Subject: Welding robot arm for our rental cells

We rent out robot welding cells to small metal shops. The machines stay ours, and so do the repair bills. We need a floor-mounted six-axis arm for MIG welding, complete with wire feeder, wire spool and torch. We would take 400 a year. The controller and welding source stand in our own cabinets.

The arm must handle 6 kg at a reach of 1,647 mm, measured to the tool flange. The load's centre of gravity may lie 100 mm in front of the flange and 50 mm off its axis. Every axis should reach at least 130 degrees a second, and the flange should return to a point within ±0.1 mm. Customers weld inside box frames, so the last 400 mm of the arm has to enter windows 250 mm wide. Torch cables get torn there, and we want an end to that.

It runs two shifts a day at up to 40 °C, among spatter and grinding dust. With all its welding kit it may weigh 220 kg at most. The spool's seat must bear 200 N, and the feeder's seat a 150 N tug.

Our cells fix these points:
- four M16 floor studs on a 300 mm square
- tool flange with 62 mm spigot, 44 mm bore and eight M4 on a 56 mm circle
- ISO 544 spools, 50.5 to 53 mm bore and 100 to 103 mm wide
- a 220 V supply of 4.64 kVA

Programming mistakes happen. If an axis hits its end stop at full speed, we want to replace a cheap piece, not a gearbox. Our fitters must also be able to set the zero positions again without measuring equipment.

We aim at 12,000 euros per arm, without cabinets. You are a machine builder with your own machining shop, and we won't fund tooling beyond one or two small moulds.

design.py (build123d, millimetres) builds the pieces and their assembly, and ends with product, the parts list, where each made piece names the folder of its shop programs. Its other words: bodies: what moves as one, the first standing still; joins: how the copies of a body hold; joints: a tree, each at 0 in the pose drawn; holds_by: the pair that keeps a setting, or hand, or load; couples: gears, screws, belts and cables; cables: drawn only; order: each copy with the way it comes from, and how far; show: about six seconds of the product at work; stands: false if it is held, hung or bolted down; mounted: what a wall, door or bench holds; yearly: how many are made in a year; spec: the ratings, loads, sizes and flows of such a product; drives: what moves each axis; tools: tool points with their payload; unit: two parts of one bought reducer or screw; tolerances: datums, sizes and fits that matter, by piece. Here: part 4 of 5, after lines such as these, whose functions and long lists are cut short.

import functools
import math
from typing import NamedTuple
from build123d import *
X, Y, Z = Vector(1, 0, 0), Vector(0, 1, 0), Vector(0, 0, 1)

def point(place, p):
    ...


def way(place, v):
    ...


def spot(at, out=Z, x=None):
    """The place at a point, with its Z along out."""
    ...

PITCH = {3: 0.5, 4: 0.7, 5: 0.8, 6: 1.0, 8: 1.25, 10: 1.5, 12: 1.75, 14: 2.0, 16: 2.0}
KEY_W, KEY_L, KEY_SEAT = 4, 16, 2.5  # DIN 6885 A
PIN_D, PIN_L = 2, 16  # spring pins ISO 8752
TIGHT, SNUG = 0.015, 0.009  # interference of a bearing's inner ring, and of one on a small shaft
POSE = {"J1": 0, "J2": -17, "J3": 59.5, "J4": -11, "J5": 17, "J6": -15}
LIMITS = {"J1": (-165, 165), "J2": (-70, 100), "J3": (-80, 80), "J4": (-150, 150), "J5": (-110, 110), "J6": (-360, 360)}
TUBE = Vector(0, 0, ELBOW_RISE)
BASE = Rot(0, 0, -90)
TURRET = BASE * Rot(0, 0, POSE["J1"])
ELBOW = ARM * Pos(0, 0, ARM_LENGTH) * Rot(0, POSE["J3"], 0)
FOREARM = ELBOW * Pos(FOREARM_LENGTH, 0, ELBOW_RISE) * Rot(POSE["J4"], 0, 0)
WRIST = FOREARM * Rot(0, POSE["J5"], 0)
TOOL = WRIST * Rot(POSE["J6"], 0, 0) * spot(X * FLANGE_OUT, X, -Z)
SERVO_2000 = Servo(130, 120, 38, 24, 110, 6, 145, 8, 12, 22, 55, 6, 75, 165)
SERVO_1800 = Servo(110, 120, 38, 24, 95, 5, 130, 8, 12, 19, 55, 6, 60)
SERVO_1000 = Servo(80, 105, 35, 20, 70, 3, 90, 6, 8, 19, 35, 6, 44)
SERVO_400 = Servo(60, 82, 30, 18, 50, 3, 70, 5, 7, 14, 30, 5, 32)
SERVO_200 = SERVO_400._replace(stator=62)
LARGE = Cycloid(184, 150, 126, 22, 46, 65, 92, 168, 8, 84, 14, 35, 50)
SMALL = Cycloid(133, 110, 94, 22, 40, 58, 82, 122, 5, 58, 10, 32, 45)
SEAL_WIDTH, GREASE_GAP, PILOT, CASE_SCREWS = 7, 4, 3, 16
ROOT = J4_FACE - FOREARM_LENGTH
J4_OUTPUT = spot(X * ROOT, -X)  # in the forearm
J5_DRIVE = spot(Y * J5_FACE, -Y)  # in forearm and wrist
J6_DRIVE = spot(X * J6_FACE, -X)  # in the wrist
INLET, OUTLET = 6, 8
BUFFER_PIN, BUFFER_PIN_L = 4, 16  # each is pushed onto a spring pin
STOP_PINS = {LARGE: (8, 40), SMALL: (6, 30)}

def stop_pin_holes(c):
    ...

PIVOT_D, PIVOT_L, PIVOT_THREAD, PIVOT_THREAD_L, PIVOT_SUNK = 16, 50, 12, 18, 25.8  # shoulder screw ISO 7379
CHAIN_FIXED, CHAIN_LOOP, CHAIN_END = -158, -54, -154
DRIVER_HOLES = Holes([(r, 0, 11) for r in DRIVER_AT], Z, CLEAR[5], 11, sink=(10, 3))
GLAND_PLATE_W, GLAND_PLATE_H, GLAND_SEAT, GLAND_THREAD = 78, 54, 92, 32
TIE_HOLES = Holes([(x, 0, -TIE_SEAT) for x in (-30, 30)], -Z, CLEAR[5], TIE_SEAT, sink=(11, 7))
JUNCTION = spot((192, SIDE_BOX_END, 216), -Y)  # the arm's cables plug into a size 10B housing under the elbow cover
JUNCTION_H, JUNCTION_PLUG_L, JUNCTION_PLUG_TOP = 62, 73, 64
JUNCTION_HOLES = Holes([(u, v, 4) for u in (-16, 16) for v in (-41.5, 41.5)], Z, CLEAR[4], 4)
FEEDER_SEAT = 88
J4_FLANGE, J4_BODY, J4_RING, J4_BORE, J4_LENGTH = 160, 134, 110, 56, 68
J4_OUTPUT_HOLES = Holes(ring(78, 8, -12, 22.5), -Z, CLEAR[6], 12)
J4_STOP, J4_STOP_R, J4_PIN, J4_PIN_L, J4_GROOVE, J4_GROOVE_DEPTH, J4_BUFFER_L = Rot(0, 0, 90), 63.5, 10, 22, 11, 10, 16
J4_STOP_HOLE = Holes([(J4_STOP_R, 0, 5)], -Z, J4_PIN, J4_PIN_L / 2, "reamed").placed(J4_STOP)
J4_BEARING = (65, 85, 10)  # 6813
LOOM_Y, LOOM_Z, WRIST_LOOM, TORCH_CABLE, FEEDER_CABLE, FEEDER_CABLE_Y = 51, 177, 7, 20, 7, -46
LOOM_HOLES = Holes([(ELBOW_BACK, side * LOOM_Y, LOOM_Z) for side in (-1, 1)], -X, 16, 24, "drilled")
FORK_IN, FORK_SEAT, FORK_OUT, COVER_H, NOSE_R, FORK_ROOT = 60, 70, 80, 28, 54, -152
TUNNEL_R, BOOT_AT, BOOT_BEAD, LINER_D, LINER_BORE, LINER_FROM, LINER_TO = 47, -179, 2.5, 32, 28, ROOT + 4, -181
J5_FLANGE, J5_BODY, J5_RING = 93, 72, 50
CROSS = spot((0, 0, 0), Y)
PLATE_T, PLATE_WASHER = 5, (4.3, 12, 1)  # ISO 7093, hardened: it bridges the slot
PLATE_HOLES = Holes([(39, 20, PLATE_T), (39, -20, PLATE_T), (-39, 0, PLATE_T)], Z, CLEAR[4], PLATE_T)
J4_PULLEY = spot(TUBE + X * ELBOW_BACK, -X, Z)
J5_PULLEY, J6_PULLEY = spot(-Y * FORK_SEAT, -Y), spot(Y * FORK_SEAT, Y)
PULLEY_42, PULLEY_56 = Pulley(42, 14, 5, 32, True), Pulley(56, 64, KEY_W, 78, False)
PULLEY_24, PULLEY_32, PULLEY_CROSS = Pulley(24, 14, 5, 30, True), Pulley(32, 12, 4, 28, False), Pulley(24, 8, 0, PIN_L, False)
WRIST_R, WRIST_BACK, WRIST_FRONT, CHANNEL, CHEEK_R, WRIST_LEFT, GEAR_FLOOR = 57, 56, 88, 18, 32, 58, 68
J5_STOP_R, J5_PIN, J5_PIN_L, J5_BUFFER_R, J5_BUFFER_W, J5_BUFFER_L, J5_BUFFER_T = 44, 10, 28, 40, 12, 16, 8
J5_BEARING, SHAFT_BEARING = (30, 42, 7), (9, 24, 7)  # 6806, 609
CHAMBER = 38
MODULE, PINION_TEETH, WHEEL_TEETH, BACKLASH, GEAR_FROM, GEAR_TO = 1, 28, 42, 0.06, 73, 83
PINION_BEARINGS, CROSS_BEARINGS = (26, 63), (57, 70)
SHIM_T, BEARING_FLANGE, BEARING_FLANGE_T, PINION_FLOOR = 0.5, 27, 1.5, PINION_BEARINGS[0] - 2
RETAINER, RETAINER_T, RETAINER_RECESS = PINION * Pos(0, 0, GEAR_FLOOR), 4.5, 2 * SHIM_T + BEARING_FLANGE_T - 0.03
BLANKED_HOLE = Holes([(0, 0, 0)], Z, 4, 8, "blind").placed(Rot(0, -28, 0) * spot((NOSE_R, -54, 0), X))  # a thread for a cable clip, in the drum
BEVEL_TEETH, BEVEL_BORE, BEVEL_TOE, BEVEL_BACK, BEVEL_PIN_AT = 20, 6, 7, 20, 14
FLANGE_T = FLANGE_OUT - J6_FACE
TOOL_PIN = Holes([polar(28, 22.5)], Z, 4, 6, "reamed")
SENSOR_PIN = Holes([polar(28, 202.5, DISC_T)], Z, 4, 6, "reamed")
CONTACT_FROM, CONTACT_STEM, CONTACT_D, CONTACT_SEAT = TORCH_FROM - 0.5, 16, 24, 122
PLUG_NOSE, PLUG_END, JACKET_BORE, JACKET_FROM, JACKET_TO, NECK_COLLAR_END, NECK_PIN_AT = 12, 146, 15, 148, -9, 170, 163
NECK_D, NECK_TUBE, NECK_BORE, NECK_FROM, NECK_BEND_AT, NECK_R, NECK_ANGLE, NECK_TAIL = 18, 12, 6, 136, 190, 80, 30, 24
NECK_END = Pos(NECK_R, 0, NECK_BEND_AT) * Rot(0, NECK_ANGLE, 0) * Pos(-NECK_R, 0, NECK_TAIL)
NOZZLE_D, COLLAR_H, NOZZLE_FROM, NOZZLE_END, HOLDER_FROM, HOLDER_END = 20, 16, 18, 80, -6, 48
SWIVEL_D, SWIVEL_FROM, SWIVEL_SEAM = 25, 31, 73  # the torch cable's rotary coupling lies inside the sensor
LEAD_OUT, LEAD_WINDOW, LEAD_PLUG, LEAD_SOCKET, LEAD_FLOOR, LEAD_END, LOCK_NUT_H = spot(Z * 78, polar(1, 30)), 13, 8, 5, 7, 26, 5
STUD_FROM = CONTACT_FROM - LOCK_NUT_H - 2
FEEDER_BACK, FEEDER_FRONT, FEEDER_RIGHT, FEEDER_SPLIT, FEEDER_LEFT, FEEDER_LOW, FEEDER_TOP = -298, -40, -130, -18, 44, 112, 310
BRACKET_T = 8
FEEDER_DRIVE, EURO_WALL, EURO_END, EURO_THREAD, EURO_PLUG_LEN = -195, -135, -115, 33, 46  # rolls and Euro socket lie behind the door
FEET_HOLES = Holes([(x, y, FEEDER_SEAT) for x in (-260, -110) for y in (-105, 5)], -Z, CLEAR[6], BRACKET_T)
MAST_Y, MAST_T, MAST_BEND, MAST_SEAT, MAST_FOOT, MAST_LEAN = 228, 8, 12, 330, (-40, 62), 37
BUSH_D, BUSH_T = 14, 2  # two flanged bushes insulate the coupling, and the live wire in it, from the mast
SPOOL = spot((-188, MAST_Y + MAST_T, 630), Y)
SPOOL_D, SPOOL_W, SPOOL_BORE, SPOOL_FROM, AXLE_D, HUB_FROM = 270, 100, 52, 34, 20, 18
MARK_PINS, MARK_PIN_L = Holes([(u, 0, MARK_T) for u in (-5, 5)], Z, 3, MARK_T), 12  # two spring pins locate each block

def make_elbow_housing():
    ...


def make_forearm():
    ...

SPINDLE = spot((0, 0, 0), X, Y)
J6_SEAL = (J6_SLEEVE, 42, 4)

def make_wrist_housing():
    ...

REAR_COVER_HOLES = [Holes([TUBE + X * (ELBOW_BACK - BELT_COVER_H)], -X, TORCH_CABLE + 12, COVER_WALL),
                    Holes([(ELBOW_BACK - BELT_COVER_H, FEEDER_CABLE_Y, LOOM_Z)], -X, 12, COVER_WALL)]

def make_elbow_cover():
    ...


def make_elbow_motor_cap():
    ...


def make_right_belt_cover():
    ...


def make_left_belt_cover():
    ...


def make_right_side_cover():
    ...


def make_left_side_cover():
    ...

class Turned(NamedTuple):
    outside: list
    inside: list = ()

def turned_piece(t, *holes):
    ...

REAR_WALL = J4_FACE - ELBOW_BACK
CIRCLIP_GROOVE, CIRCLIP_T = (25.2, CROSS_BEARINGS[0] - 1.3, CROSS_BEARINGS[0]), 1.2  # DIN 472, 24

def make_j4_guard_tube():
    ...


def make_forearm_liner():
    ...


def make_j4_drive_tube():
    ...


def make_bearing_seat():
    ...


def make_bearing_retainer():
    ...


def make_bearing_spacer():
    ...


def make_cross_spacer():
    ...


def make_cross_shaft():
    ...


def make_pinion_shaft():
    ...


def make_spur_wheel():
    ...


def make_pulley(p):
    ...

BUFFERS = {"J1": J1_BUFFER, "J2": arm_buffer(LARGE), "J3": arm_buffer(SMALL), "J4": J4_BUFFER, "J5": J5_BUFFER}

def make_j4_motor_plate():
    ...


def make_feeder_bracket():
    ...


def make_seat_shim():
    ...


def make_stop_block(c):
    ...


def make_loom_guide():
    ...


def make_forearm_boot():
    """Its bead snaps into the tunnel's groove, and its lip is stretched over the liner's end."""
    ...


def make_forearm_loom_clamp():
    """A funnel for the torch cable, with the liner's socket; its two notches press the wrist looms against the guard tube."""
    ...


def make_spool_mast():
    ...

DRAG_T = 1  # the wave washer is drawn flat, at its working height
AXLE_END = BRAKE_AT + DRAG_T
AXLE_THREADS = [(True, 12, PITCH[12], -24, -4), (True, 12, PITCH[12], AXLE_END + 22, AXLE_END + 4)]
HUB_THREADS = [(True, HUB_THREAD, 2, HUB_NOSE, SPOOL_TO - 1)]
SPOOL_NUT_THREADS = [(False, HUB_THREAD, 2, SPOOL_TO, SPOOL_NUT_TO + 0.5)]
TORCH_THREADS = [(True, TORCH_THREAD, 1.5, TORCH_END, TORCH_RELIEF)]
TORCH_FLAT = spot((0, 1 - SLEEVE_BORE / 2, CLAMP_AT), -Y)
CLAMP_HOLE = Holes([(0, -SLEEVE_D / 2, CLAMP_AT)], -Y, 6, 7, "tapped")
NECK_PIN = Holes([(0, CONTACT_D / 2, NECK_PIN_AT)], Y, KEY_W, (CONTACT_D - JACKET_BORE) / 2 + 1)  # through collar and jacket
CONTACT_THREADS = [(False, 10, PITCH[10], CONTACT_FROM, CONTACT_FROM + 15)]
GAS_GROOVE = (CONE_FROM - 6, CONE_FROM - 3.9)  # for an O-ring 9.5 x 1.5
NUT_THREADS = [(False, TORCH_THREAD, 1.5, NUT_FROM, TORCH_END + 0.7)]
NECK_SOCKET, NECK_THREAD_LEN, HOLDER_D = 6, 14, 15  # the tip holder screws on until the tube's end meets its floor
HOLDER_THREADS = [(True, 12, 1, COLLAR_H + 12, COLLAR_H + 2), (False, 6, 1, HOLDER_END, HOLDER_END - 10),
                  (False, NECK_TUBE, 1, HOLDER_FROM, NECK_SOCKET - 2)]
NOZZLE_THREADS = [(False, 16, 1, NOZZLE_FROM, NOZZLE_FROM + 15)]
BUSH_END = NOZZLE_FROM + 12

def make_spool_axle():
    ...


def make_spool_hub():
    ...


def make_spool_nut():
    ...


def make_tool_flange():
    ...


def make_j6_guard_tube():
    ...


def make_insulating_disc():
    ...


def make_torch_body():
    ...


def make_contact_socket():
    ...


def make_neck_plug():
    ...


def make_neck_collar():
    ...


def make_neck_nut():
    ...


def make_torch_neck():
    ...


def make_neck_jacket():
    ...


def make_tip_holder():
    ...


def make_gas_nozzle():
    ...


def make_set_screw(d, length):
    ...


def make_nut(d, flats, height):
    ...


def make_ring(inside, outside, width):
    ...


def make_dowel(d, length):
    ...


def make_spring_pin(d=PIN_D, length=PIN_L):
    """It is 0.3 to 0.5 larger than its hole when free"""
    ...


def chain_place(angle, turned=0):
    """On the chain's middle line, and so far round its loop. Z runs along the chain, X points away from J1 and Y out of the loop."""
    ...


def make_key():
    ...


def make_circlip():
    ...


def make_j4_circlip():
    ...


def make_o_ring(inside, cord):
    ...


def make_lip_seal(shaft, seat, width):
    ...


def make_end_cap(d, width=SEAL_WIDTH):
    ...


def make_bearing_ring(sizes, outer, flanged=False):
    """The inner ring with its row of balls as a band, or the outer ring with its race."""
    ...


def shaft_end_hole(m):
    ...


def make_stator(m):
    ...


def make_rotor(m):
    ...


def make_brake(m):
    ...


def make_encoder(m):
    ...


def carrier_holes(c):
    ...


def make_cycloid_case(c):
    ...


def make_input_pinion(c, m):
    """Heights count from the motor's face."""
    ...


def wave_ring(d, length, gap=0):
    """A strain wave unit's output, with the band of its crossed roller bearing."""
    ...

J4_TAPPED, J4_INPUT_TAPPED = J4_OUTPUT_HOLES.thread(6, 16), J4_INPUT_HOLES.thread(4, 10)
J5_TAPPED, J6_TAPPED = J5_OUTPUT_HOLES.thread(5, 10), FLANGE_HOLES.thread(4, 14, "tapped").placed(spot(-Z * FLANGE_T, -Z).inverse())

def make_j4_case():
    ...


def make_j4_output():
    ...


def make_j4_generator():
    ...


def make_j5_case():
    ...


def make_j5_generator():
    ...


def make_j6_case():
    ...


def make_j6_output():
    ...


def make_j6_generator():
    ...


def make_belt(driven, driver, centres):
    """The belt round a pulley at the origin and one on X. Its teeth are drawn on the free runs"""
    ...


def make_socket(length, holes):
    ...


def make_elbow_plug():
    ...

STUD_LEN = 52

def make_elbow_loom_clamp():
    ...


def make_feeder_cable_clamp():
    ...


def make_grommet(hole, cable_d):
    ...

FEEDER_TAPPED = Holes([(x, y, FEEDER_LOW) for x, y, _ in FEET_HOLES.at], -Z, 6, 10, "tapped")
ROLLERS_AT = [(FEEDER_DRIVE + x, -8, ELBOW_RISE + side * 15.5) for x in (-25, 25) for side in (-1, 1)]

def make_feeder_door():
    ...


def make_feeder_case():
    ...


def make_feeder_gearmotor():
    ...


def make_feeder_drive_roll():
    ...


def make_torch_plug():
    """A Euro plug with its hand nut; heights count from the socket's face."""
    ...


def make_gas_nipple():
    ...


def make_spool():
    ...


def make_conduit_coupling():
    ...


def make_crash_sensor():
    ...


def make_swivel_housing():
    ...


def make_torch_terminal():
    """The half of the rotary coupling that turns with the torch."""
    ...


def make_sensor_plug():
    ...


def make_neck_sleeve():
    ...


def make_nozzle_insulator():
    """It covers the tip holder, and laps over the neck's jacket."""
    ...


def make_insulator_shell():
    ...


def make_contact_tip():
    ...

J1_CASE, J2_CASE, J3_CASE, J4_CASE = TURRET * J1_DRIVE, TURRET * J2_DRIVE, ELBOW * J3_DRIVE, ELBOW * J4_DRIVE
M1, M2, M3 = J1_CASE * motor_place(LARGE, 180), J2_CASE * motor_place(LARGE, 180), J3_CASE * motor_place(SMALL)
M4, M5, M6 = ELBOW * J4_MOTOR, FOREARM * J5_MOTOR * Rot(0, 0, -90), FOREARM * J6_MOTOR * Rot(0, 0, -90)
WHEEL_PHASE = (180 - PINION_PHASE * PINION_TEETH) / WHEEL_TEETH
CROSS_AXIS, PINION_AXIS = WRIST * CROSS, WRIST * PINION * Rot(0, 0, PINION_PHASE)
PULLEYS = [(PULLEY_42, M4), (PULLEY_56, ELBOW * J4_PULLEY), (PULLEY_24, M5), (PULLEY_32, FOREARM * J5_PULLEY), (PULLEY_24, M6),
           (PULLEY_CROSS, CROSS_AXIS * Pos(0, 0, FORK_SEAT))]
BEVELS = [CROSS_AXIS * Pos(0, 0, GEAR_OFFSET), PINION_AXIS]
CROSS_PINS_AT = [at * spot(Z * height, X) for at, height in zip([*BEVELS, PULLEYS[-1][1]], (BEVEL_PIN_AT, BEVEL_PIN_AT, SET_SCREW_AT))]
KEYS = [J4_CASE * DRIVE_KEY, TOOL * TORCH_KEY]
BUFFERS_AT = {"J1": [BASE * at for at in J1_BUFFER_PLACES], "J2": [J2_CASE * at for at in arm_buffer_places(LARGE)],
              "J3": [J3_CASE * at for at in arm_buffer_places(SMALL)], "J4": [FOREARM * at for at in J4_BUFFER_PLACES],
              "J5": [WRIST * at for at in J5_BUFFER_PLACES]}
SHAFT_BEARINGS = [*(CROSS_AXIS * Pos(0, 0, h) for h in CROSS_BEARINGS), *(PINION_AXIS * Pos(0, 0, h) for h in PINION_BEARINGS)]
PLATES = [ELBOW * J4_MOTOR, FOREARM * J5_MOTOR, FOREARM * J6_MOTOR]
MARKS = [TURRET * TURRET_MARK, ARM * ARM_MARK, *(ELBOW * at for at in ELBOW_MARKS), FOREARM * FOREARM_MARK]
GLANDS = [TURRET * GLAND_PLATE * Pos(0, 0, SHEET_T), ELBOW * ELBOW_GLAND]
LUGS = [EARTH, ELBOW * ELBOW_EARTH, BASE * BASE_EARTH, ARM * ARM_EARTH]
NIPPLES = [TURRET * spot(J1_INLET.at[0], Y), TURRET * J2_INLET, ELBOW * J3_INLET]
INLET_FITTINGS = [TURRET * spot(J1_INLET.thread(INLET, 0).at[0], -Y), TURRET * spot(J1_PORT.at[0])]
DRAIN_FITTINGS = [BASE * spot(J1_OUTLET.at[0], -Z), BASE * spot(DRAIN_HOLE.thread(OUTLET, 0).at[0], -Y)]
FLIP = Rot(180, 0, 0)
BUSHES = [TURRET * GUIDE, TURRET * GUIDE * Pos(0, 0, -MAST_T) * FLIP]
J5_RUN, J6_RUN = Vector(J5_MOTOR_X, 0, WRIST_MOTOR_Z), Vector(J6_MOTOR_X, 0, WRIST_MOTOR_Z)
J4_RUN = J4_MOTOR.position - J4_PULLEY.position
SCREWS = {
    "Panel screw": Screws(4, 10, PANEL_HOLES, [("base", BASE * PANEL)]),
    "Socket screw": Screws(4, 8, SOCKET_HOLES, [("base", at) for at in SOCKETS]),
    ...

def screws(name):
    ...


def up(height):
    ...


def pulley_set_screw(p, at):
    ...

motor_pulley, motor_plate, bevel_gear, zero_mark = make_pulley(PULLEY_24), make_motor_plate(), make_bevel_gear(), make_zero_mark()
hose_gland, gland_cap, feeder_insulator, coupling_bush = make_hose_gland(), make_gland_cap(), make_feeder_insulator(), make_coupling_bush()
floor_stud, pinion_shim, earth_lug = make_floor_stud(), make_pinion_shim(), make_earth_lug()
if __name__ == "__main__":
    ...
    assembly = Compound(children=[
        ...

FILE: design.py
        J3_CASE * make_cycloid_case(SMALL),  # J3 reducer case-1
        M3 * make_input_pinion(SMALL, SERVO_1000),  # J3 input pinion-1
        J3_CASE * make_stop_block(SMALL),  # J3 stop block-1
        *[J3_CASE * Pos(p.X, p.Y, SMALL.flange_from) * make_spring_pin(*STOP_PINS[SMALL]) for p in stop_pin_holes(SMALL).at],  # J3 stop pin
        J3_CASE * up(SMALL.seat + 9.35) * make_o_ring(106.5, 2),  # Small O-ring-1
        J3_CASE * up(SMALL.length + GREASE_GAP) * make_lip_seal(SMALL.pinion, SMALL.seal, SEAL_WIDTH),  # Small lip seal-1
        ELBOW * make_elbow_housing(),  # Elbow housing-1
        M3 * make_stator(SERVO_1000),  # J3 motor stator-1
        M3 * make_rotor(SERVO_1000),  # J3 motor rotor-1
        M3 * make_brake(SERVO_1000),  # J3 motor brake-1
        M3 * make_encoder(SERVO_1000),  # J3 motor encoder-1
        ELBOW * make_elbow_motor_cap(),  # Elbow motor cap-1
        ELBOW * make_elbow_cover(),  # Elbow cover-1
        ELBOW * JUNCTION * make_socket(JUNCTION_H, JUNCTION_HOLES),  # Elbow socket-1
        ELBOW * JUNCTION * make_elbow_plug(),  # Elbow plug-1
        ELBOW * make_right_belt_cover(),  # Right belt cover-1
        ELBOW * make_left_belt_cover(),  # Left belt cover-1
        ELBOW * spot(REAR_COVER_HOLES[0].at[0], -X) * make_grommet(REAR_COVER_HOLES[0], TORCH_CABLE),  # Torch cable grommet-1
        ELBOW * spot(REAR_COVER_HOLES[1].at[0], -X) * make_grommet(REAR_COVER_HOLES[1], FEEDER_CABLE),  # Feeder cable grommet-1
        M4 * make_stator(SERVO_400),  # J4 motor stator-1
        M4 * make_rotor(SERVO_400),  # J4 motor rotor-1
        M4 * make_brake(SERVO_400),  # J4 motor brake-1
        M4 * make_encoder(SERVO_400),  # J4 motor encoder-1
        PLATES[0] * make_j4_motor_plate(),  # J4 motor plate-1
        *[at * motor_plate for at in PLATES[1:]],  # Motor plate
        *[at * Pos(p) * make_ring(*PLATE_WASHER) for at in PLATES for p in PLATE_HOLES.at],  # Motor plate washer
        M4 * make_pulley(PULLEY_42),  # J4 motor pulley-1
        ELBOW * J4_PULLEY * make_pulley(PULLEY_56),  # J4 pulley-1
        ELBOW * spot(J4_PULLEY.position, -X, J4_RUN) * make_belt(PULLEY_56, PULLEY_42, J4_RUN.length),  # J4 belt-1
        J4_CASE * make_j4_drive_tube(),  # J4 drive tube-1
        *[at * make_key() for at in KEYS],  # Parallel key
        J4_CASE * up(REAR_WALL - J4_BEARING[2]) * make_bearing_ring(J4_BEARING, False),  # J4 bearing inner ring-1
        J4_CASE * up(REAR_WALL - J4_BEARING[2]) * make_bearing_ring(J4_BEARING, True),  # J4 bearing outer ring-1
        J4_CASE * up(REAR_WALL) * make_j4_circlip(),  # J4 circlip-1
        J4_CASE * make_j4_case(),  # J4 reducer case-1
        J4_CASE * Pos(J4_STOP_HOLE.at[0]) * up(-J4_PIN_L / 2) * make_dowel(J4_PIN + TIGHT, J4_PIN_L),  # J4 stop pin-1
        J4_CASE * make_j4_generator(),  # J4 wave generator-1
        FOREARM * J4_OUTPUT * make_j4_output(),  # J4 reducer output-1
        FOREARM * make_forearm(),  # Forearm-1
        FOREARM * spot((-J5_STOP_R, FORK_OUT - 2 - J5_PIN_L, 0), Y) * make_dowel(J5_PIN + TIGHT, J5_PIN_L),  # J5 stop pin-1
        FOREARM * J4_OUTPUT * up(-J4_OUTPUT_HOLES.depth) * make_j4_guard_tube(),  # J4 guard tube-1
        ELBOW * spot(LOOM_HOLES.at[1], X) * make_elbow_loom_clamp(),  # Elbow loom clamp-1
        ELBOW * spot(LOOM_HOLES.at[0], X) * make_feeder_cable_clamp(),  # Feeder cable clamp-1
        ELBOW * make_loom_guide(),  # Loom guide-1
        FOREARM * spot(X * (ROOT - PILOT), X) * make_forearm_loom_clamp(),  # Forearm loom clamp-1
        FOREARM * spot(X * LINER_FROM, X) * make_forearm_liner(),  # Forearm liner-1
        FOREARM * spot(X * BOOT_AT, X) * make_forearm_boot(),  # Forearm boot-1
        *[at * zero_mark for at in MARKS],  # Zero mark
        *[at * Pos(u, v) * make_spring_pin(MARK_PINS.d, MARK_PIN_L) for at in MARKS for u, v, _ in MARK_PINS.at],  # Mark pin
        *[at * make_stator(SERVO_200) for at in (M5, M6)],  # Wrist motor stator
        *[at * make_rotor(SERVO_200) for at in (M5, M6)],  # Wrist motor rotor
        *[at * make_brake(SERVO_200) for at in (M5, M6)],  # Wrist motor brake
        *[at * make_encoder(SERVO_200) for at in (M5, M6)],  # Wrist motor encoder
        *[at * motor_pulley for at in (M5, M6)],  # Wrist motor pulley
        FOREARM * J5_PULLEY * make_pulley(PULLEY_32),  # J5 pulley-1
        CROSS_AXIS * up(FORK_SEAT) * make_pulley(PULLEY_CROSS),  # J6 pulley-1
        FOREARM * spot(J5_PULLEY.position, -Y, J5_RUN) * make_belt(PULLEY_32, PULLEY_24, J5_RUN.length),  # J5 belt-1
        FOREARM * spot(J6_PULLEY.position, Y, J6_RUN) * make_belt(PULLEY_CROSS, PULLEY_24, J6_RUN.length),  # J6 belt-1
        FOREARM * make_right_side_cover(),  # Right side cover-1
        FOREARM * make_left_side_cover(),  # Left side cover-1
        FOREARM * J5_DRIVE * make_j5_case(),  # J5 reducer case-1
        FOREARM * J5_DRIVE * make_j5_generator(),  # J5 wave generator-1
        WRIST * J5_DRIVE * turned_piece(Turned(wave_ring(J5_RING, 14)), J5_TAPPED),  # J5 reducer output-1
        WRIST * make_wrist_housing(),  # Wrist housing-1
        WRIST * spot(BLANKED_HOLE.at[0], BLANKED_HOLE.out) * make_set_screw(4, 6),  # Blanking screw-1
        FOREARM * CROSS * make_bearing_seat(),  # Bearing seat-1
        CROSS_AXIS * up(WRIST_LEFT - J5_BEARING[2]) * make_bearing_ring(J5_BEARING, False),  # J5 bearing inner ring-1
        CROSS_AXIS * up(WRIST_LEFT - J5_BEARING[2]) * make_bearing_ring(J5_BEARING, True),  # J5 bearing outer ring-1
        CROSS_AXIS * make_cross_shaft(),  # Cross shaft-1
        PINION_AXIS * make_pinion_shaft(),  # Pinion shaft-1
        *[at * make_bearing_ring(SHAFT_BEARING, False) for at in SHAFT_BEARINGS[:3]],  # Shaft bearing inner ring
        *[at * make_bearing_ring(SHAFT_BEARING, True) for at in SHAFT_BEARINGS[:3]],  # Shaft bearing outer ring
        SHAFT_BEARINGS[3] * make_bearing_ring(SHAFT_BEARING, False),  # Flanged bearing inner ring-1
        SHAFT_BEARINGS[3] * make_bearing_ring(SHAFT_BEARING, True, flanged=True),  # Flanged bearing outer ring-1
        *[WRIST * RETAINER * up(height) * pinion_shim for height in (0, SHIM_T + BEARING_FLANGE_T)],  # Pinion shim
        WRIST * RETAINER * make_bearing_retainer(),  # Bearing retainer-1
        FOREARM * CROSS * up(FORK_SEAT) * make_seat_shim(),  # Seat shim-1
        PINION_AXIS * up(PINION_BEARINGS[0] + SHAFT_BEARING[2]) * make_bearing_spacer(),  # Bearing spacer-1
        *[at * make_cross_spacer() for at in (SHAFT_BEARINGS[0] * up(SHAFT_BEARING[2]), PINION_AXIS * up(BEVEL_BACK))],  # Cross spacer
        FOREARM * CROSS * up(CIRCLIP_GROOVE[1]) * make_circlip(),  # Circlip-1
        *[at * bevel_gear for at in BEVELS],  # Bevel gear
        *[at * make_spring_pin() for at in CROSS_PINS_AT],  # Spring pin
        *[pulley_set_screw(p, at) for p, at in PULLEYS if p.key],  # Pulley set screw
        CROSS_AXIS * up(CHANNEL + 1) * make_end_cap(CHAMBER, 4),  # Gear chamber cap-1
        WRIST * SPINDLE * up(GEAR_FLOOR) * FLIP * make_lip_seal(*J6_SEAL),  # J6 lip seal-1
        WRIST * SPINDLE * up(GEAR_FROM) * Rot(0, 0, WHEEL_PHASE) * make_spur_wheel(),  # Spur wheel-1
        WRIST * J6_DRIVE * make_j6_case(),  # J6 reducer case-1
        WRIST * J6_DRIVE * make_j6_generator(),  # J6 wave generator-1
        TOOL * spot(-Z * FLANGE_T, -Z) * make_j6_output(),  # J6 reducer output-1
        TOOL * make_tool_flange(),  # Tool flange-1
        *[TOOL * Pos(h.at[0]) * up(-5) * make_dowel(4, 10) for h in (TOOL_PIN, SENSOR_PIN)],  # Flange pin
        TOOL * make_j6_guard_tube(),  # J6 guard tube-1
        TOOL * make_insulating_disc(),  # Insulating disc-1
        TOOL * make_crash_sensor(),  # Crash sensor-1
        TOOL * make_torch_body(),  # Torch body-1
        TOOL * TORCH_FLAT * up(8) * make_set_screw(6, 8),  # Torch set screw-1
        TOOL * make_contact_socket(),  # Contact socket-1
        TOOL * make_torch_terminal(),  # Torch terminal-1
        TOOL * up(CONTACT_FROM - LOCK_NUT_H) * make_nut(10, 16, LOCK_NUT_H),  # Terminal nut-1
        TOOL * LEAD_OUT * make_sensor_plug(),  # Sensor plug-1
        TOOL * make_swivel_housing(),  # Swivel housing-1
        TOOL * make_neck_plug(),  # Neck plug-1
        TOOL * up(PLUG_END) * make_ring(JACKET_BORE, CONTACT_D - 1, JACKET_FROM - PLUG_END),  # Neck washer-1
        TOOL * make_neck_collar(),  # Neck collar-1
        TOOL * make_neck_jacket(),  # Neck jacket-1
        TOOL * spot((0, JACKET_BORE / 2 + 4, NECK_PIN_AT), Y) * make_spring_pin(NECK_PIN.d, 8),  # Neck pin-1
        TOOL * up(sum(GAS_GROOVE) / 2) * make_o_ring(9.5, 1.5),  # Gas O-ring-1
        TOOL * make_neck_sleeve(),  # Neck sleeve-1
        TOOL * make_neck_nut(),  # Neck nut-1
        TOOL * make_torch_neck(),  # Torch neck-1
        TOOL * NECK_END * make_tip_holder(),  # Tip holder-1
        TOOL * NECK_END * up(HOLDER_END) * make_contact_tip(),  # Contact tip-1
        TOOL * NECK_END * make_nozzle_insulator(),  # Nozzle insulator-1
        TOOL * NECK_END * make_insulator_shell(),  # Insulator shell-1
        TOOL * NECK_END * make_gas_nozzle(),  # Gas nozzle-1
        ELBOW * up(FEEDER_SEAT) * make_feeder_bracket(),  # Feeder bracket-1
        *[ELBOW * Pos(p) * up(BRACKET_T) * feeder_insulator for p in FEET_HOLES.at],  # Feeder insulator
        ELBOW * make_feeder_case(),  # Feeder case-1
        ELBOW * make_feeder_door(),  # Feeder door-1
        ELBOW * spot(TUBE + X * EURO_END, X) * make_torch_plug(),  # Torch plug-1
        ELBOW * make_feeder_gearmotor(),  # Feeder gearmotor-1
        ELBOW * spot(ROLLERS_AT[0], Y) * make_feeder_drive_roll(),  # Feeder drive roll-1
        ELBOW * spot((FEEDER_BACK, -116, 182), -X) * make_gas_nipple(),  # Gas nipple-1
        TURRET * make_spool_mast(),  # Spool mast-1
        TURRET * SPOOL * make_spool_axle(),  # Spool axle-1
        TURRET * SPOOL * make_spool_hub(),  # Spool hub-1
        TURRET * SPOOL * up(SPOOL_FROM) * make_spool(),  # Spool-1
        TURRET * SPOOL * make_spool_nut(),  # Spool nut-1
        TURRET * SPOOL * up(AXLE_END - DRAG_T) * make_ring(AXLE_D + 0.4, 30, DRAG_T),  # Drag washer-1
        TURRET * SPOOL * up(AXLE_END) * make_ring(13, 30, 6),  # Thrust washer-1
        TURRET * SPOOL * up(-MAST_T) * FLIP * make_ring(13, 24, 2.5),  # Axle washer-1
        *[TURRET * SPOOL * at * make_nut(12, 18, 10.8) for at in (up(-MAST_T - 2.5) * FLIP, up(AXLE_END + 6))],  # Axle nut
        *[at * coupling_bush for at in BUSHES],  # Coupling bush
        BUSHES[0] * up(BUSH_T) * make_conduit_coupling(),  # Conduit coupling-1
        BUSHES[1] * up(BUSH_T) * make_nut(10, 16, 5),  # Coupling nut-1
        *screws("Panel screw"),  # Panel screw
        *screws("Socket screw"),  # Socket screw
        *screws("Earth screw"),  # Earth screw
        *screws("Bond screw"),  # Bond screw
        *screws("Chain screw"),  # Chain screw
        *screws("Chain bracket screw"),  # Chain bracket screw
        *screws("Hatch screw"),  # Hatch screw
        *screws("Board screw"),  # Board screw
        *screws("J1 output screw"),  # J1 output screw
        *screws("J1 case screw"),  # J1 case screw
        *screws("J1 motor screw"),  # J1 motor screw
        *screws("J2 output screw"),  # J2 output screw
        *screws("J2 case screw"),  # J2 case screw
        *screws("J2 stop screw"),  # J2 stop screw

        *screws("J2 motor screw"),  # J2 motor screw
        *screws("J3 output screw"),  # J3 output screw
        *screws("J3 case screw"),  # J3 case screw
        *screws("J3 stop screw"),  # J3 stop screw
        *screws("J3 motor screw"),  # J3 motor screw
        *screws("J1 pinion screw"),  # J1 pinion screw
        *screws("J2 pinion screw"),  # J2 pinion screw
        *screws("J3 pinion screw"),  # J3 pinion screw
        *screws("J1 grease plug"),  # J1 grease plug
        *screws("J2 grease plug"),  # J2 grease plug
        *screws("J3 grease plug"),  # J3 grease plug
        *screws("Hood screw"),  # Hood screw
        *screws("Shoulder cap screw"),  # Shoulder cap screw
        *screws("Gland plate screw"),  # Gland plate screw
        *screws("Lifting hole screw"),  # Lifting hole screw
        *screws("Mast screw"),  # Mast screw
        *screws("Spool drive pin"),  # Spool drive pin
        *screws("Tie screw"),  # Tie screw
        *screws("Hose bracket screw"),  # Hose bracket screw
        *screws("Saddle screw"),  # Saddle screw
        *screws("Mark screw"),  # Mark screw
        *screws("J4 case screw"),  # J4 case screw
        *screws("J4 output screw"),  # J4 output screw
        *screws("Drive tube screw"),  # Drive tube screw
        *screws("Small motor screw"),  # Small motor screw
        *screws("Motor plate screw"),  # Motor plate screw
        *screws("Loom guide screw"),  # Loom guide screw
        *screws("Elbow cover screw"),  # Elbow cover screw
        *screws("Elbow socket screw"),  # Elbow socket screw
        *screws("Elbow earth screw"),  # Elbow earth screw
        *screws("Elbow cap screw"),  # Elbow cap screw
        *screws("Belt cover screw"),  # Belt cover screw
        *screws("Bracket screw"),  # Bracket screw
        *screws("Feeder screw"),  # Feeder screw
        *screws("J5 case screw"),  # J5 case screw
        *screws("J5 output screw"),  # J5 output screw
        *screws("Seat screw"),  # Seat screw
        *screws("Right cover screw"),  # Right cover screw
        *screws("Left cover screw"),  # Left cover screw
        *screws("Retainer screw"),  # Retainer screw
        *screws("J6 case screw"),  # J6 case screw
        *screws("Flange screw"),  # Flange screw
        *screws("Disc screw"),  # Disc screw
        *screws("Sensor screw"),  # Sensor screw
    ])


# ---- The product


def copies(name, *numbers):
    return [f"{name}-{n}" for n in numbers]


def threads(*patterns):
    return [{"male": False, "d": h.d, "pitch": PITCH[h.d], "from": Vector(p), "to": Vector(p) - h.out * h.depth} for h in patterns for p in h.at]


def axial_threads(*rows):
    def thread(male, d, pitch, start, end, at=Location()):
        return {"male": male, "d": d, "pitch": pitch, "from": point(at, Z * start), "to": point(at, Z * end)}

    return [thread(*row) for row in rows]


def bought(name, finish, material, grams, **more):
    return {"bought": name, "finish": finish, "material": material, "grams": grams, **more}


def servo_pieces(name, unit, m, grams):
    return {f"{name} stator": bought(unit, BLACK, "steel", round(0.6 * grams)),
            f"{name} rotor": bought(unit, "steel", "steel", round(0.22 * grams), threads=threads(shaft_end_hole(m)) if m.frame > 60 else []),
            f"{name} brake": bought(unit, BLACK, "steel", round(0.15 * grams)),
            f"{name} encoder": bought(unit, "black plastic", "PA6-GF30", round(0.03 * grams))}


def cycloid_pieces(axis, unit, c, grams):
    return {f"{axis} reducer case": bought(unit, "blackened steel", "steel", round(0.38 * grams)),
            f"{axis} reducer output": bought(unit, "steel", "steel", round(0.58 * grams), threads=threads(carrier_holes(c))),
            f"{axis} input pinion": bought(unit, "steel", "steel", round(0.04 * grams))}


def wave_pieces(axis, unit, grams, output, *generator):
    return {f"{axis} reducer case": bought(unit, "blackened steel", "steel", round(0.6 * grams)),
            f"{axis} reducer output": bought(unit, "blackened steel", "steel", round(0.22 * grams), threads=threads(output)),
            f"{axis} wave generator": bought(unit, "steel", "steel", round(0.18 * grams), threads=threads(*generator))}


def bearing_pieces(name, unit, grams):
    return {f"{name} {side} ring": bought(unit, "steel", "bearing steel 100Cr6", grams / 2) for side in ("inner", "outer")}


RED, BLACK, GRAPHITE = "#c4203a paint", "black paint", "#34363b paint"
# The foundry heat-treats the A356 links to T6 before they are machined
A356, BAR_ALLOY, S235, GEAR_STEEL = "aluminium A356", "aluminium 6061-T6", "mild steel S235", "case-hardening steel 16MnCr5"
MADE = {
    "Base": ("cast iron", "#1c2230 paint"), "Turret": ("ductile iron", RED), "Upper arm": (A356, RED),
    "Elbow housing": (A356, RED), "Forearm": (A356, RED), "Wrist housing": (A356, RED),
    "Turret hood": (A356, GRAPHITE), "Shoulder cap": (A356, GRAPHITE), "Elbow cover": (A356, GRAPHITE), "Elbow motor cap": (A356, GRAPHITE),
    "Right belt cover": (A356, RED), "Right side cover": (A356, GRAPHITE), "Left side cover": (A356, GRAPHITE),
    "Connector plate": (S235, BLACK), "Gland plate": (S235, BLACK), "Motor plate": (S235, "zinc steel"), "Feeder bracket": (S235, BLACK),
    "Spool mast": (S235, GRAPHITE), "Spool nut": ("acetal (POM)", "black plastic"), "Spool axle": ("steel C45", "zinc steel"),
    "Spool hub": ("acetal (POM)", "black plastic"), "J1 guard tube": ("acetal (POM)", "white plastic"), "J4 guard tube": (BAR_ALLOY, "aluminium"),
    "J4 drive tube": (BAR_ALLOY, "aluminium"), "J4 motor pulley": (BAR_ALLOY, "aluminium"), "J4 pulley": (BAR_ALLOY, "aluminium"),
    "Wrist motor pulley": (BAR_ALLOY, "aluminium"), "J5 pulley": (BAR_ALLOY, "aluminium"), "J6 pulley": (BAR_ALLOY, "aluminium"),
    "Bearing seat": ("steel C45", "blackened steel"), "Cross shaft": ("alloy steel 42CrMo4", "steel"), "Pinion shaft": (GEAR_STEEL, "steel"),
    "Spur wheel": (GEAR_STEEL, "steel"), "Bearing spacer": ("steel C45", "steel"), "Zero mark": (BAR_ALLOY, "aluminium"),
    "Tool flange": ("steel C45", "blackened steel"), "Insulating disc": ("phenolic laminate", "#c9bc86 plastic"),
    "Torch body": ("phenolic laminate", "black plastic"), "Neck nut": ("phenolic laminate", "black plastic"), "Torch neck": ("copper", "copper"),
    "Tip holder": ("brass C360", "brass"), "Gas nozzle": ("copper", "chrome"), "Battery board": ("FR4", "green plastic"),
    "Battery hatch": (S235, BLACK), "J6 guard tube": ("acetal (POM)", "black plastic"), "Left belt cover": (A356, RED),
    "J4 motor plate": (S235, "zinc steel"), "J2 stop block": ("steel C45", "blackened steel"), "J3 stop block": ("steel C45", "blackened steel"),
    "Stop lever": ("steel C45", "zinc steel"), "Bearing retainer": ("steel C45", "blackened steel"), "Cross spacer": ("steel C45", "steel"),
    "Contact socket": ("brass C360", "brass"), "Neck plug": ("brass C360", "brass"), "Neck collar": ("steel C45", "blackened steel"),
    "Neck jacket": ("structural steel S355", "blackened steel"), "Pinion shim": ("stainless steel 304", "steel"),
    "Seat shim": ("stainless steel 304", "steel"), "Loom guide": ("PA12", "white plastic"), "Forearm liner": (BAR_ALLOY, "aluminium"),
    "Forearm boot": ("silicone", "black rubber"), "Forearm loom clamp": ("rubber NBR", "black rubber"), "Hose bracket": (S235, "zinc steel"),
    **{f"{axis} buffer": ("TPU" if axis in ("J1", "J5") else "acetal (POM)", "black plastic") for axis in BUFFERS},
}
CUT_THREADS = {"Spool axle": AXLE_THREADS, "Spool hub": HUB_THREADS, "Spool nut": SPOOL_NUT_THREADS, "Torch body": TORCH_THREADS,
               "Contact socket": CONTACT_THREADS, "Neck nut": NUT_THREADS, "Tip holder": HOLDER_THREADS, "Gas nozzle": NOZZLE_THREADS,
               "Torch neck": [(True, NECK_TUBE, 1, NECK_SOCKET, NECK_SOCKET - NECK_THREAD_LEN, NECK_END)]}
RATIOS = {"J1": 110, "J2": 121, "J3": 81, "J4": 80, "J5": 50, "J6": 30}  # of the reducers alone
SERVO = "AC servo motor {} frame, 220 V {} W, 3000 rpm, with 24 V holding brake {} N m and 17-bit multi-turn absolute encoder"
J2_SERVO = "AC servo motor 130 frame, 220 V 2000 W at 2000 rpm, max 3000 rpm, with 24 V holding brake 10 N m and 17-bit multi-turn absolute encoder"
CYCLOID = "two-stage cycloidal reducer, {} mm, {}:1, rated {} N m, with angular contact main bearings"
WAVE = "strain wave reducer size {}, {}:1, {} shaft, with crossed roller bearing"
FEEDER = "four-roll MIG feeder unit with 24 V 80 W gear motor and gas valve"
GLAND = "conduit gland M32x1.5 with trumpet cap, for 29 mm hose"
CHAIN = "enclosed rotary cable chain 52 x 35, bend radius 90, 36 links on a 260 circle, with end brackets"
SWIVEL = "endless rotary coupling of the torch cable, 350 A, M10, insulated, with gas and wire passage and two 24 V slip rings"
ELBOW_CONNECTOR = "keyed modular connector size 10B, socket and latched plug, 500 V, 20 x 16 A and 36 x 4 A"
NOZZLE_BUSH = "MIG nozzle insulator, glass-bonded mica in a crimped brass shell"
PIECES = {
    **{name: {"folder": name.lower().replace(" ", "_"), "material": material, "finish": finish, "threads": axial_threads(*CUT_THREADS.get(name, []))}
       for name, (material, finish) in MADE.items()},
    **{name: {"bought": f"ISO4762 M{s.d}x{s.length}"} for name, s in SCREWS.items()},
    "Lifting hole screw": {"bought": "ISO4762 M10x16", "finish": "zinc steel"},
    "Tie screw": {"bought": "ISO4762 M5x25", "finish": "zinc steel"}, "Blanking screw": {"bought": "ISO4026 M4x6", "finish": "zinc steel"},
    "Hose bracket screw": {"bought": "ISO4762 M5x16", "finish": "zinc steel"},
    **servo_pieces("Main motor", SERVO.format(110, 1800, 10), SERVO_1800, 7200),
    **servo_pieces("J2 motor", J2_SERVO, SERVO_2000, 9200),
    **servo_pieces("J3 motor", SERVO.format(80, 1000, 4), SERVO_1000, 3400),
    **servo_pieces("J4 motor", SERVO.format(60, 400, 1.5), SERVO_400, 1600),
    **servo_pieces("Wrist motor", SERVO.format(60, 200, 1.5), SERVO_200, 1200),
    **cycloid_pieces("J1", CYCLOID.format(LARGE.flange, RATIOS["J1"], 780), LARGE, 9300),
    **cycloid_pieces("J2", CYCLOID.format(LARGE.flange, RATIOS["J2"], 780), LARGE, 9300),
    **cycloid_pieces("J3", CYCLOID.format(SMALL.flange, RATIOS["J3"], 245), SMALL, 4000),
    **wave_pieces("J4", WAVE.format(40, RATIOS["J4"], f"{J4_BORE} mm large-bore hollow"), 5400, J4_TAPPED, J4_INPUT_TAPPED),
    **wave_pieces("J5", WAVE.format(20, RATIOS["J5"], "keyed"), 1000, J5_TAPPED),
    **wave_pieces("J6", WAVE.format(25, RATIOS["J6"], "hollow"), 1400, J6_TAPPED),
    **bearing_pieces("J4 bearing", "ball bearing 6813-2RS 65x85x10", 130),
    **bearing_pieces("J5 bearing", "ball bearing 6806-2RS 30x42x7", 26),
    **bearing_pieces("Shaft bearing", "ball bearing 609-2RS 9x24x7", 14),
    **bearing_pieces("Flanged bearing", "flanged ball bearing F609-2RS 9x24x7", 16),
    "Bevel gear": bought("straight mitre gear module 1, 20 teeth, bore 6, pin hole 2, hardened", "blackened steel", "steel", 18),
    "J4 belt": bought("toothed belt HTD 420-5M-9", "black rubber", "rubber CR", 16),
    "J5 belt": bought("toothed belt HTD 740-5M-9", "black rubber", "rubber CR", 28),
    "J6 belt": bought("toothed belt HTD 580-5M-9", "black rubber", "rubber CR", 22),
    "Pulley set screw": {"bought": "ISO4026 M4x6"}, "Standoff": {"bought": "STANDOFF M3x8"},
    "Torch set screw": {"bought": "ISO4026 M6x8", "finish": "zinc steel"}, "Terminal nut": {"bought": "ISO4035 M10", "finish": "brass", "material": "brass"},
    **{name: bought(f"spring pin ISO 8752 {d}x{length}", "blackened steel", "spring steel", grams) for name, (d, length), grams in [
        ("Spring pin", (PIN_D, PIN_L), 0.3), ("Neck pin", (NECK_PIN.d, 8), 0.5), ("Mark pin", (MARK_PINS.d, MARK_PIN_L), 0.4),
        ("Buffer pin", (BUFFER_PIN, BUFFER_PIN_L), 1), ("J2 stop pin", STOP_PINS[LARGE], 9), ("J3 stop pin", STOP_PINS[SMALL], 4)]},
    "Pivot screw": bought("shoulder screw ISO 7379 16x50 M12, 12.9", "blackened steel", "steel", 130,
                          threads=axial_threads((True, PIVOT_THREAD, PITCH[PIVOT_THREAD], 0, -PIVOT_THREAD_L))),
    "Grease nipple": bought("grease nipple DIN 71412 A M6", "zinc steel", "steel", 3, threads=axial_threads((True, INLET, PITCH[INLET], 0, -5.5))),
    **{name: bought(f"push-in fitting M{d} for {d} mm tube, with hexagon socket", "brass", "brass", d, threads=axial_threads((True, d, PITCH[d], 0, -5)))
       for name, d in (("Inlet fitting", INLET), ("Drain fitting", OUTLET))},
    "V-ring": bought("V-ring seal VL-325, for shafts of 310 to 335, free width 10.5", "black rubber", "rubber NBR", 45),
    "Cable chain": bought(CHAIN, "black plastic", "PA6-GF30", 600),
    "Chain bracket": bought(CHAIN, "zinc steel", "steel", 70, threads=threads(DRIVER_HOLES.thread(5, 12))),
    "Chain loom clamp": bought("slit seven-hole strain relief insert for the cable chain", "black rubber", "rubber NBR", 15),
    "Hose saddle": bought("two-piece hose saddle clamp 29 mm, M5", "aluminium", "aluminium", 65, threads=threads(TIE_HOLES.thread(5, 16))),
    "Contact washer": bought("toothed conical contact spring washer M6, 6.4x12x1.2", "steel", "stainless steel 304", 1),
    "Motor plate washer": bought("hardened washer ISO 7093 4.3x12x1", "zinc steel", "steel", 0.8),
    "Neck washer": bought("insulating washer 15x23x2", "#c9bc86 plastic", "phenolic laminate", 0.7),
    "Sensor plug": bought("keyed two-pole M5 screw plug of the crash sensor's lead, IEC 61076-2-105, 60 V 1 A", "black plastic", "brass", 5,
                          threads=axial_threads((True, LEAD_SOCKET, 0.5, SWIVEL_D / 2, LEAD_FLOOR + 1))),
    "Parallel key": bought(f"parallel key DIN 6885 A {KEY_W}x{KEY_W}x{KEY_L}", "steel", "steel C45", 2),
    "Circlip": bought("circlip DIN 472 24x1.2", "blackened steel", "spring steel", 1.4, flexible=True),
    "J4 circlip": bought("circlip DIN 471 65x2.5", "blackened steel", "spring steel", 20, flexible=True),
    "Output dowel": bought("diamond locating pin 8x16, hardened", "steel", "steel", 5), "Flange pin": {"bought": "ISO2338 4x10"},
    "Floor stud": bought("foundation stud M16", "zinc steel", "steel", 80, threads=axial_threads((True, 16, PITCH[16], STUD_LEN, 0))),
    "Floor washer": {"bought": "ISO7089 M16"}, "Floor nut": {"bought": "ISO4032 M16"},
    "Axle washer": {"bought": "ISO7089 M12"}, "Axle nut": {"bought": "ISO4032 M12"}, "Coupling nut": {"bought": "ISO4035 M10"},
    "Earth washer": {"bought": "ISO7089 M6"}, "Earth nut": {"bought": "ISO4032 M6"},
    "Earth lug": bought("tinned ring terminal M6 for the earth wire", "steel", "copper", 3),
    "Thrust washer": bought("heavy washer DIN 7349 13x30x6", "zinc steel", "steel", 27),
    "J2 washer": bought("hardened washer ISO 7092 15x24x2.5", "blackened steel", "steel", 5),
    "J3 washer": bought("hardened washer ISO 7092 10.5x18x1.6", "blackened steel", "steel", 2),
    "Gas O-ring": {"bought": "ORING 9.5x1.5"},
    "Large O-ring": {"bought": "ORING 146.5x2"}, "Small O-ring": {"bought": "ORING 106.5x2"},
    "Large lip seal": bought("shaft seal DIN 3760 35x50x7", "black rubber", "rubber FKM", 12),
    "Small lip seal": bought("shaft seal DIN 3760 32x45x7", "black rubber", "rubber FKM", 10),
    "J6 lip seal": bought("shaft seal 34x42x4", "black rubber", "rubber NBR", 4),
    "J2 end cap": bought("end cap seal 47x7", "black rubber", "rubber NBR", 14),
    "J3 end cap": bought("end cap seal 32x7", "black rubber", "rubber NBR", 8),
    "Gear chamber cap": bought("end cap seal 38x4", "black rubber", "rubber NBR", 7),
    "J4 stop pin": bought(f"hardened dowel pin ISO 8734 {J4_PIN}x{J4_PIN_L}", "steel", "bearing steel 100Cr6", 13),
    "J5 stop pin": bought(f"hardened dowel pin ISO 8734 {J5_PIN}x{J5_PIN_L}", "steel", "bearing steel 100Cr6", 17),
    "Panel socket": bought("keyed heavy-duty power inlet connector size 16B, 500 V 40 A, modular: 6 x 40 A and 20 x 16 A", "grey paint", "aluminium", 260),
    "Signal socket": bought("keyed heavy-duty screened signal connector size 16B, 72 x 10 A", "grey paint", "aluminium", 220),
    "Elbow socket": bought(ELBOW_CONNECTOR, "grey paint", "aluminium", 150), "Elbow plug": bought(ELBOW_CONNECTOR, "grey paint", "aluminium", 170),
    "Loom clamp": bought("slit seven-hole cable clamp insert 40 x 15", "black rubber", "rubber NBR", 12),
    "Elbow loom clamp": bought("slit two-cable clamp insert 16 x 12", "black rubber", "rubber NBR", 2),
    "Feeder cable clamp": bought("slit cable clamp insert 7 x 16 x 12", "black rubber", "rubber NBR", 2),
    "Torch cable grommet": bought("slit grommet 20 x 32 x 4", "black rubber", "rubber NBR", 6),
    "Feeder cable grommet": bought("strain relief grommet 7 x 12 x 4", "black rubber", "rubber NBR", 2),
    "Hose gland": bought(GLAND, "#c4c4cc plastic", "PA6", 50, threads=axial_threads((True, GLAND_THREAD, 1.5, 0, -12))),
    "Gland cap": bought(GLAND, "black plastic", "PA6", 10),
    "Gland lock nut": bought("gland lock nut M32x1.5", "#c4c4cc plastic", "PA6", 4, threads=axial_threads((False, GLAND_THREAD, 1.5, 0, 6))),
    "Crash sensor": bought("hollow torch crash sensor with keyed 30 mm sleeve, 24 V break contact", "blackened steel", "aluminium", 500,
                           threads=threads(CLAMP_HOLE)),
    "Torch terminal": bought(SWIVEL, "black plastic", "brass", 70, threads=axial_threads((True, 10, PITCH[10], STUD_FROM, CONTACT_FROM + 12),
                                                                                         (False, LEAD_SOCKET, 0.5, SWIVEL_D / 2, LEAD_FLOOR, LEAD_OUT))),
    "Swivel housing": bought(SWIVEL, "black plastic", "brass", 100),
    "Torch plug": bought("Euro central plug of the torch cable, 350 A, with hand nut M33x2", "black plastic", "PA6", 150,
                         threads=axial_threads((False, EURO_THREAD, 2, -14, 0))),
    "Neck sleeve": bought("PTFE insulating tube 12 x 14.6, 260 C", "white plastic", "PTFE", 14),
    "Nozzle insulator": bought(NOZZLE_BUSH, "black plastic", "ceramic", 9,
                               threads=axial_threads((False, 12, 1, COLLAR_H, BUSH_END), (True, 16, 1, BUSH_END, NOZZLE_FROM))),
    "Insulator shell": bought(NOZZLE_BUSH, "brass", "brass", 8),
    "Contact tip": bought("MIG contact tip M6 x 40 for 1.2 wire", "copper", "copper", 14, threads=axial_threads((True, 6, 1, 0, -8))),
    "Feeder case": bought(FEEDER, GRAPHITE, "steel", 2400,
                          threads=threads(FEEDER_TAPPED) + axial_threads((True, EURO_THREAD, 2, EURO_END, EURO_WALL + 3, spot(TUBE, X)))),
    "Feeder door": bought(FEEDER, "#d8562c paint", "steel", 300),
    "Feeder gearmotor": bought(FEEDER, "aluminium", "aluminium", 3000),
    "Feeder drive roll": bought(FEEDER, "steel", "steel", 100),
    "Gas nipple": bought(FEEDER, "brass", "brass", 60),
    "Feeder insulator": bought("stand-off insulator 25x16, M6", "black plastic", "bakelite", 16,
                               threads=axial_threads((True, 6, 1, 16, 24), (False, 6, 1, 0, 10))),
    "Spool": bought("empty welding wire spool 270 x 100, bore 52", "black plastic", "PS", 700),
    "Drag washer": bought("wave spring washer 20.4x30, free height 2", "steel", "spring steel", 2),
    "Coupling bush": bought("flanged insulating bush for M10, 14 x 3.5, flange 22 x 2", "black plastic", "PA6", 1),
    "Conduit coupling": bought("wire conduit coupling M10", "#5a5040 plastic", "brass", 50, threads=axial_threads((True, 10, PITCH[10], 0, -22))),
}


def motor(name, n=1):
    """The fixed parts of a servo motor."""
    return [f"{name} {part}-{n}" for part in ("stator", "brake", "encoder")]


def single(*names):
    return [f"{name}-1" for name in names]


FLOOR_PARTS = ["Floor stud", "Floor washer", "Floor nut"]
FEEDER_PARTS = single("Feeder case", "Feeder gearmotor", "Gas nipple")
WASHERS = {axis: copies(f"{axis} washer", *range(1, 7)) for axis in ("J2", "J3")}
BODIES = {
    "base": [*single("Base", "Connector plate", "Battery hatch", "Battery board", "J1 reducer output", "Output dowel",
                     "Panel socket", "Signal socket", "Cable chain", "Chain loom clamp", "Stop lever", "Pivot screw"),
             *(copy for name in ("Earth washer", "Earth nut", "Drain fitting") for copy in copies(name, 1, 2)),
             *(copy for name in ("Standoff", *FLOOR_PARTS) for copy in copies(name, 1, 2, 3, 4))],
    "turret": [*single("Turret", "J1 reducer case", "J2 reducer case", "J1 guard tube", "Loom clamp", "J2 stop block", "Turret hood", "Shoulder cap",
                       "Gland plate", "Hose gland", "Gland cap", "Gland lock nut", "Spool mast", "Spool axle", "Drag washer",
                       "Axle washer", "Thrust washer", "Conduit coupling", "Coupling nut", "Chain bracket", "V-ring"),
               *motor("Main motor"), *motor("J2 motor"), *copies("Large O-ring", 1, 2), *copies("Large lip seal", 1, 2),
               *copies("Axle nut", 1, 2), *copies("Coupling bush", 1, 2), *copies("Grease nipple", 1, 2), *copies("Inlet fitting", 1, 2)],
    "upper arm": [*single("Upper arm", "J2 reducer output", "J3 reducer output", "J2 end cap", "J3 end cap"), *copies("Output dowel", 2, 3),
                  *WASHERS["J2"], *WASHERS["J3"], *copies("Hose saddle", 1, 2), "Hose bracket-1"],
    "elbow": [*single("Elbow housing", "J3 reducer case", "J3 stop block", "Small O-ring", "Small lip seal", "Elbow motor cap", "Elbow cover",
                      "Right belt cover", "Left belt cover", "J4 motor plate", "J4 belt", "J4 bearing outer ring", "J4 reducer case", "J4 stop pin",
                      "Feeder bracket", "Torch cable grommet", "Feeder cable grommet", "Elbow loom clamp", "Elbow socket", "Elbow plug", "Torch plug"),
              *motor("J3 motor"), *motor("J4 motor"), "Hose gland-2", "Gland cap-2", "Gland lock nut-2", "Grease nipple-3", "Loom guide-1", "Feeder cable clamp-1",
              *FEEDER_PARTS, "Feeder door-1", *copies("Feeder insulator", 1, 2, 3, 4)],
    "forearm": [*single("Forearm", "J4 reducer output", "J4 guard tube", "J5 belt", "J6 belt", "Right side cover", "Left side cover", "J5 reducer case",
                        "Bearing seat", "J5 bearing inner ring", "J5 stop pin"), *motor("Wrist motor", 1), *motor("Wrist motor", 2), *copies("Motor plate", 1, 2),
                *copies("Shaft bearing outer ring", 1, 2), *single("Forearm loom clamp", "Forearm liner", "Forearm boot", "Circlip", "Seat shim")],
    "wrist": [*single("Wrist housing", "J5 reducer output", "J5 bearing outer ring", "Gear chamber cap", "J6 lip seal", "J6 reducer case"),
              "Shaft bearing outer ring-3", *single("Flanged bearing outer ring", "Bearing retainer", "Blanking screw"), *copies("Pinion shim", 1, 2)],
    "flange": [*single("Tool flange", "J6 reducer output", "Insulating disc", "Crash sensor", "Torch set screw", "Torch body", "Contact socket",
                       "Neck nut", "Neck plug", "Neck pin", "Torch neck", "Neck sleeve", "Tip holder", "Contact tip", "Nozzle insulator",
                       "Insulator shell", "Gas nozzle", "J6 guard tube", "Torch terminal", "Gas O-ring", "Terminal nut", "Sensor plug",
                       "Neck washer", "Neck collar", "Neck jacket"), *copies("Flange pin", 1, 2), "Parallel key-2"],
    "torch swivel": single("Swivel housing"),
    "spool": single("Spool hub", "Spool", "Spool nut"),
    "wire feed": single("Feeder drive roll"),
    "J1 rotor": single("Main motor rotor", "J1 input pinion"),
    "J2 rotor": single("J2 motor rotor", "J2 input pinion"),
    "J3 rotor": single("J3 motor rotor", "J3 input pinion"),
    "J4 rotor": single("J4 motor rotor", "J4 motor pulley", "Pulley set screw"),
    "J4 input": [*single("J4 wave generator", "J4 drive tube", "J4 bearing inner ring", "J4 circlip", "J4 pulley", "Parallel key"), "Pulley set screw-2"],
    "J5 rotor": [*single("Wrist motor rotor", "Wrist motor pulley"), "Pulley set screw-3"],
    "J5 input": [*single("J5 wave generator", "J5 pulley"), "Pulley set screw-4"],
    "J6 rotor": ["Wrist motor rotor-2", "Wrist motor pulley-2", "Pulley set screw-5"],
    "J6 cross shaft": [*single("Cross shaft", "Cross spacer", "J6 pulley", "Bevel gear"), *copies("Shaft bearing inner ring", 1, 2), *copies("Spring pin", 1, 3)],
    "J6 pinion": [*single("Pinion shaft", "Bearing spacer", "Flanged bearing inner ring"), "Bevel gear-2", "Spring pin-2", "Cross spacer-2",
                  "Shaft bearing inner ring-3"],
    "J6 input": single("J6 wave generator", "Spur wheel"),
}
SETS = {  # the body of each set of copies, and how many make a set
    **{name: (("turret", "upper arm", "elbow", "elbow", "forearm"), count) for name, count in (("Zero mark", 1), ("Mark pin", 2))},
    **{name: (("base", "elbow", "base", "upper arm"), 1) for name in ("Earth lug", "Contact washer")},
    **{f"{axis} buffer": ((body,), 2) for axis, body in zip(BUFFERS, ("base", "turret", "elbow", "forearm", "wrist"))},
    "Buffer pin": (("base", "turret", "elbow", "forearm", "wrist"), 2), "J2 stop pin": (("turret",), 3), "J3 stop pin": (("elbow",), 3),
    "Motor plate washer": (("elbow", "forearm", "forearm"), 3),
    **{name: ([body for body, _ in s.patterns], len(s.holes.at)) for name, s in SCREWS.items()},
}


def one_set(name, number=0):
    count = SETS[name][1]
    return copies(name, *range(number * count + 1, (number + 1) * count + 1))


for set_name, (set_bodies, _) in SETS.items():
    for set_number, body_name in enumerate(set_bodies):
        BODIES[body_name] += one_set(set_name, set_number)


def hinge(name, on, moves, place, axis=Z):
    joint = {"name": name, "type": "hinge", "on": on, "moves": moves, "at": place.position, "axis": way(place, axis)}
    return joint | ({"range": [limit - POSE[name] for limit in LIMITS[name]]} if name in LIMITS else {})


def put(names, place=None, side=Z, travel=60):
    step = {"put": [names] if isinstance(names, str) else names}
    return step if place is None else step | {"from": way(place, side), "travel": travel}


def group(name, *stages):
    return {"group": name, "steps": list(stages)}


def screw_in(name, pattern=0, reach=200):
    s = SCREWS[name]
    return put(one_set(name, pattern), s.patterns[pattern][1], s.holes.out, s.length + reach)


def rings(name, n=1):
    return [f"{name} inner ring-{n}", f"{name} outer ring-{n}"]


def fit_mark(n):
    return [put(f"Zero mark-{n}", MARKS[n - 1]), put(one_set("Mark pin", n - 1), MARKS[n - 1]), screw_in("Mark screw", n - 1)]


def fit_lug(n, screw, pattern=0):
    return [put(f"Earth lug-{n}", LUGS[n - 1], -Z, 80), put(f"Contact washer-{n}", LUGS[n - 1], -Z, 80), screw_in(screw, pattern)]


def fit_buffers(axis):
    pins = one_set("Buffer pin", list(BUFFERS).index(axis))
    return [put(name, at * BUFFERS[axis].pin, -Z, 20) for n, at in enumerate(BUFFERS_AT[axis]) for name in (pins[n], f"{axis} buffer-{n + 1}")]


def fit_cycloid(axis, case, seal, o_ring):
    return [put(seal, case, -Z, 100),
            group(f"{axis} reducer", put(single(f"{axis} reducer case", f"{axis} reducer output")),
                  put(f"Output dowel-{axis[1]}", case, -Z), put(o_ring, case)),  # the dowel is pressed in on the bench, with the output on an anvil
            put(f"@{axis} reducer", case, -Z, 100), screw_in(f"{axis} case screw")]


def fit_stop(axis, case):
    return [group(f"{axis} stop", put(f"{axis} stop block-1"), *fit_buffers(axis)),
            put(f"@{axis} stop", case, -Z), put(one_set(f"{axis} stop pin"), case, -Z), screw_in(f"{axis} stop screw")]


def fit_main_motor(axis, name, n, at):
    return [group(f"{axis} motor", put([*motor(name, n), f"{name} rotor-{n}"]), put(f"{axis} input pinion-1", at), screw_in(f"{axis} pinion screw")),
            put(f"@{axis} motor", at, -Z, 450), screw_in(f"{axis} motor screw")]


def fit_pulley(name, n):
    at = PULLEYS[n - 1][1]
    return [put(name, at), put(f"Pulley set screw-{n}", at, X, 20)]


def fit_belt_motor(axis, name, n, plate, pulley):
    at, (*pair, third) = PLATES[plate], one_set("Motor plate washer", plate)
    return [group(f"{axis} motor", put([*motor(name, n), f"{name} rotor-{n}"]), put(f"Motor plate-{plate}" if plate else "J4 motor plate-1", at),
                  screw_in("Small motor screw", plate), *fit_pulley(pulley, 2 * plate + 1)),
            put(f"@{axis} motor", at, Z, 200),
            {"put": [f"{axis} belt-1"], "in_place": "wound"},  # endless: slipped over the rimless sides with the motor slid in
            put(pair, at), put(third, at, Z if plate else (Z - X).normalized()), screw_in("Motor plate screw", plate)]


def fit_gland(n):
    return [put([f"Hose gland-{n}", f"Gland cap-{n}"], GLANDS[n - 1]), put(f"Gland lock nut-{n}", GLANDS[n - 1], -Z, 20)]


def wave_unit(axis):
    return single(f"{axis} reducer case", f"{axis} reducer output", f"{axis} wave generator")


def fit_bevel(n):
    return [put(f"Bevel gear-{n}", BEVELS[n - 1], -Z), put(f"Spring pin-{n}", CROSS_PINS_AT[n - 1])]


AXLE_AXIS, TIP = TURRET * SPOOL, TOOL * NECK_END
ORDER = [
    put("Base-1"),
    put("Drain fitting-1", DRAIN_FITTINGS[0], Z, 120), {"put": ["Drain fitting-2"], "path": [way(BASE, -Y * 20), Z * 220]}, screw_in("J1 grease plug"),
    *fit_lug(3, "Bond screw"),
    group("chain", put(single("Cable chain", "Chain bracket")), put("Chain loom clamp-1", BASE * chain_place(CHAIN_FIXED + 4), -Z, 40)),
    put("@chain", BASE, Z, 260), screw_in("Chain screw", reach=240),
    group("turret", put("Turret-1"), put("J1 guard tube-1", TURRET, -Z, 120), put("V-ring-1", TURRET, -Z, 120),
          put("Inlet fitting-1", INLET_FITTINGS[0], Z, 20), put("Inlet fitting-2", TURRET, Z, 140), put("Grease nipple-1", NIPPLES[0]),
          *fit_cycloid("J1", J1_CASE, "Large lip seal-1", "Large O-ring-1")),
    put("@turret", BASE, Z, 200), screw_in("J1 output screw"), screw_in("Chain bracket screw"),
    *fit_buffers("J1"), put("Stop lever-1", BASE), put("Pivot screw-1", BASE, Z, 100),
    *fit_main_motor("J1", "Main motor", 1, M1), put("Grease nipple-2", NIPPLES[1]),
    put("Loom clamp-1", TURRET, Z, 320), *fit_mark(1),
    group("gland plate", put("Gland plate-1"), *fit_gland(1)), put("@gland plate", GLANDS[0]), screw_in("Gland plate screw"),
    screw_in("Lifting hole screw"),
    {"put": ["Turret hood-1"], "path": [way(TURRET, move) for move in ((-8, 0, 20), Z * 50, -X * 300)]}, screw_in("Hood screw"),
    *fit_cycloid("J2", J2_CASE, "Large lip seal-2", "Large O-ring-2"),
    *fit_stop("J2", J2_CASE),
    *fit_main_motor("J2", "J2 motor", 1, M2), put("Shoulder cap-1", TURRET, Y), screw_in("Shoulder cap screw"),
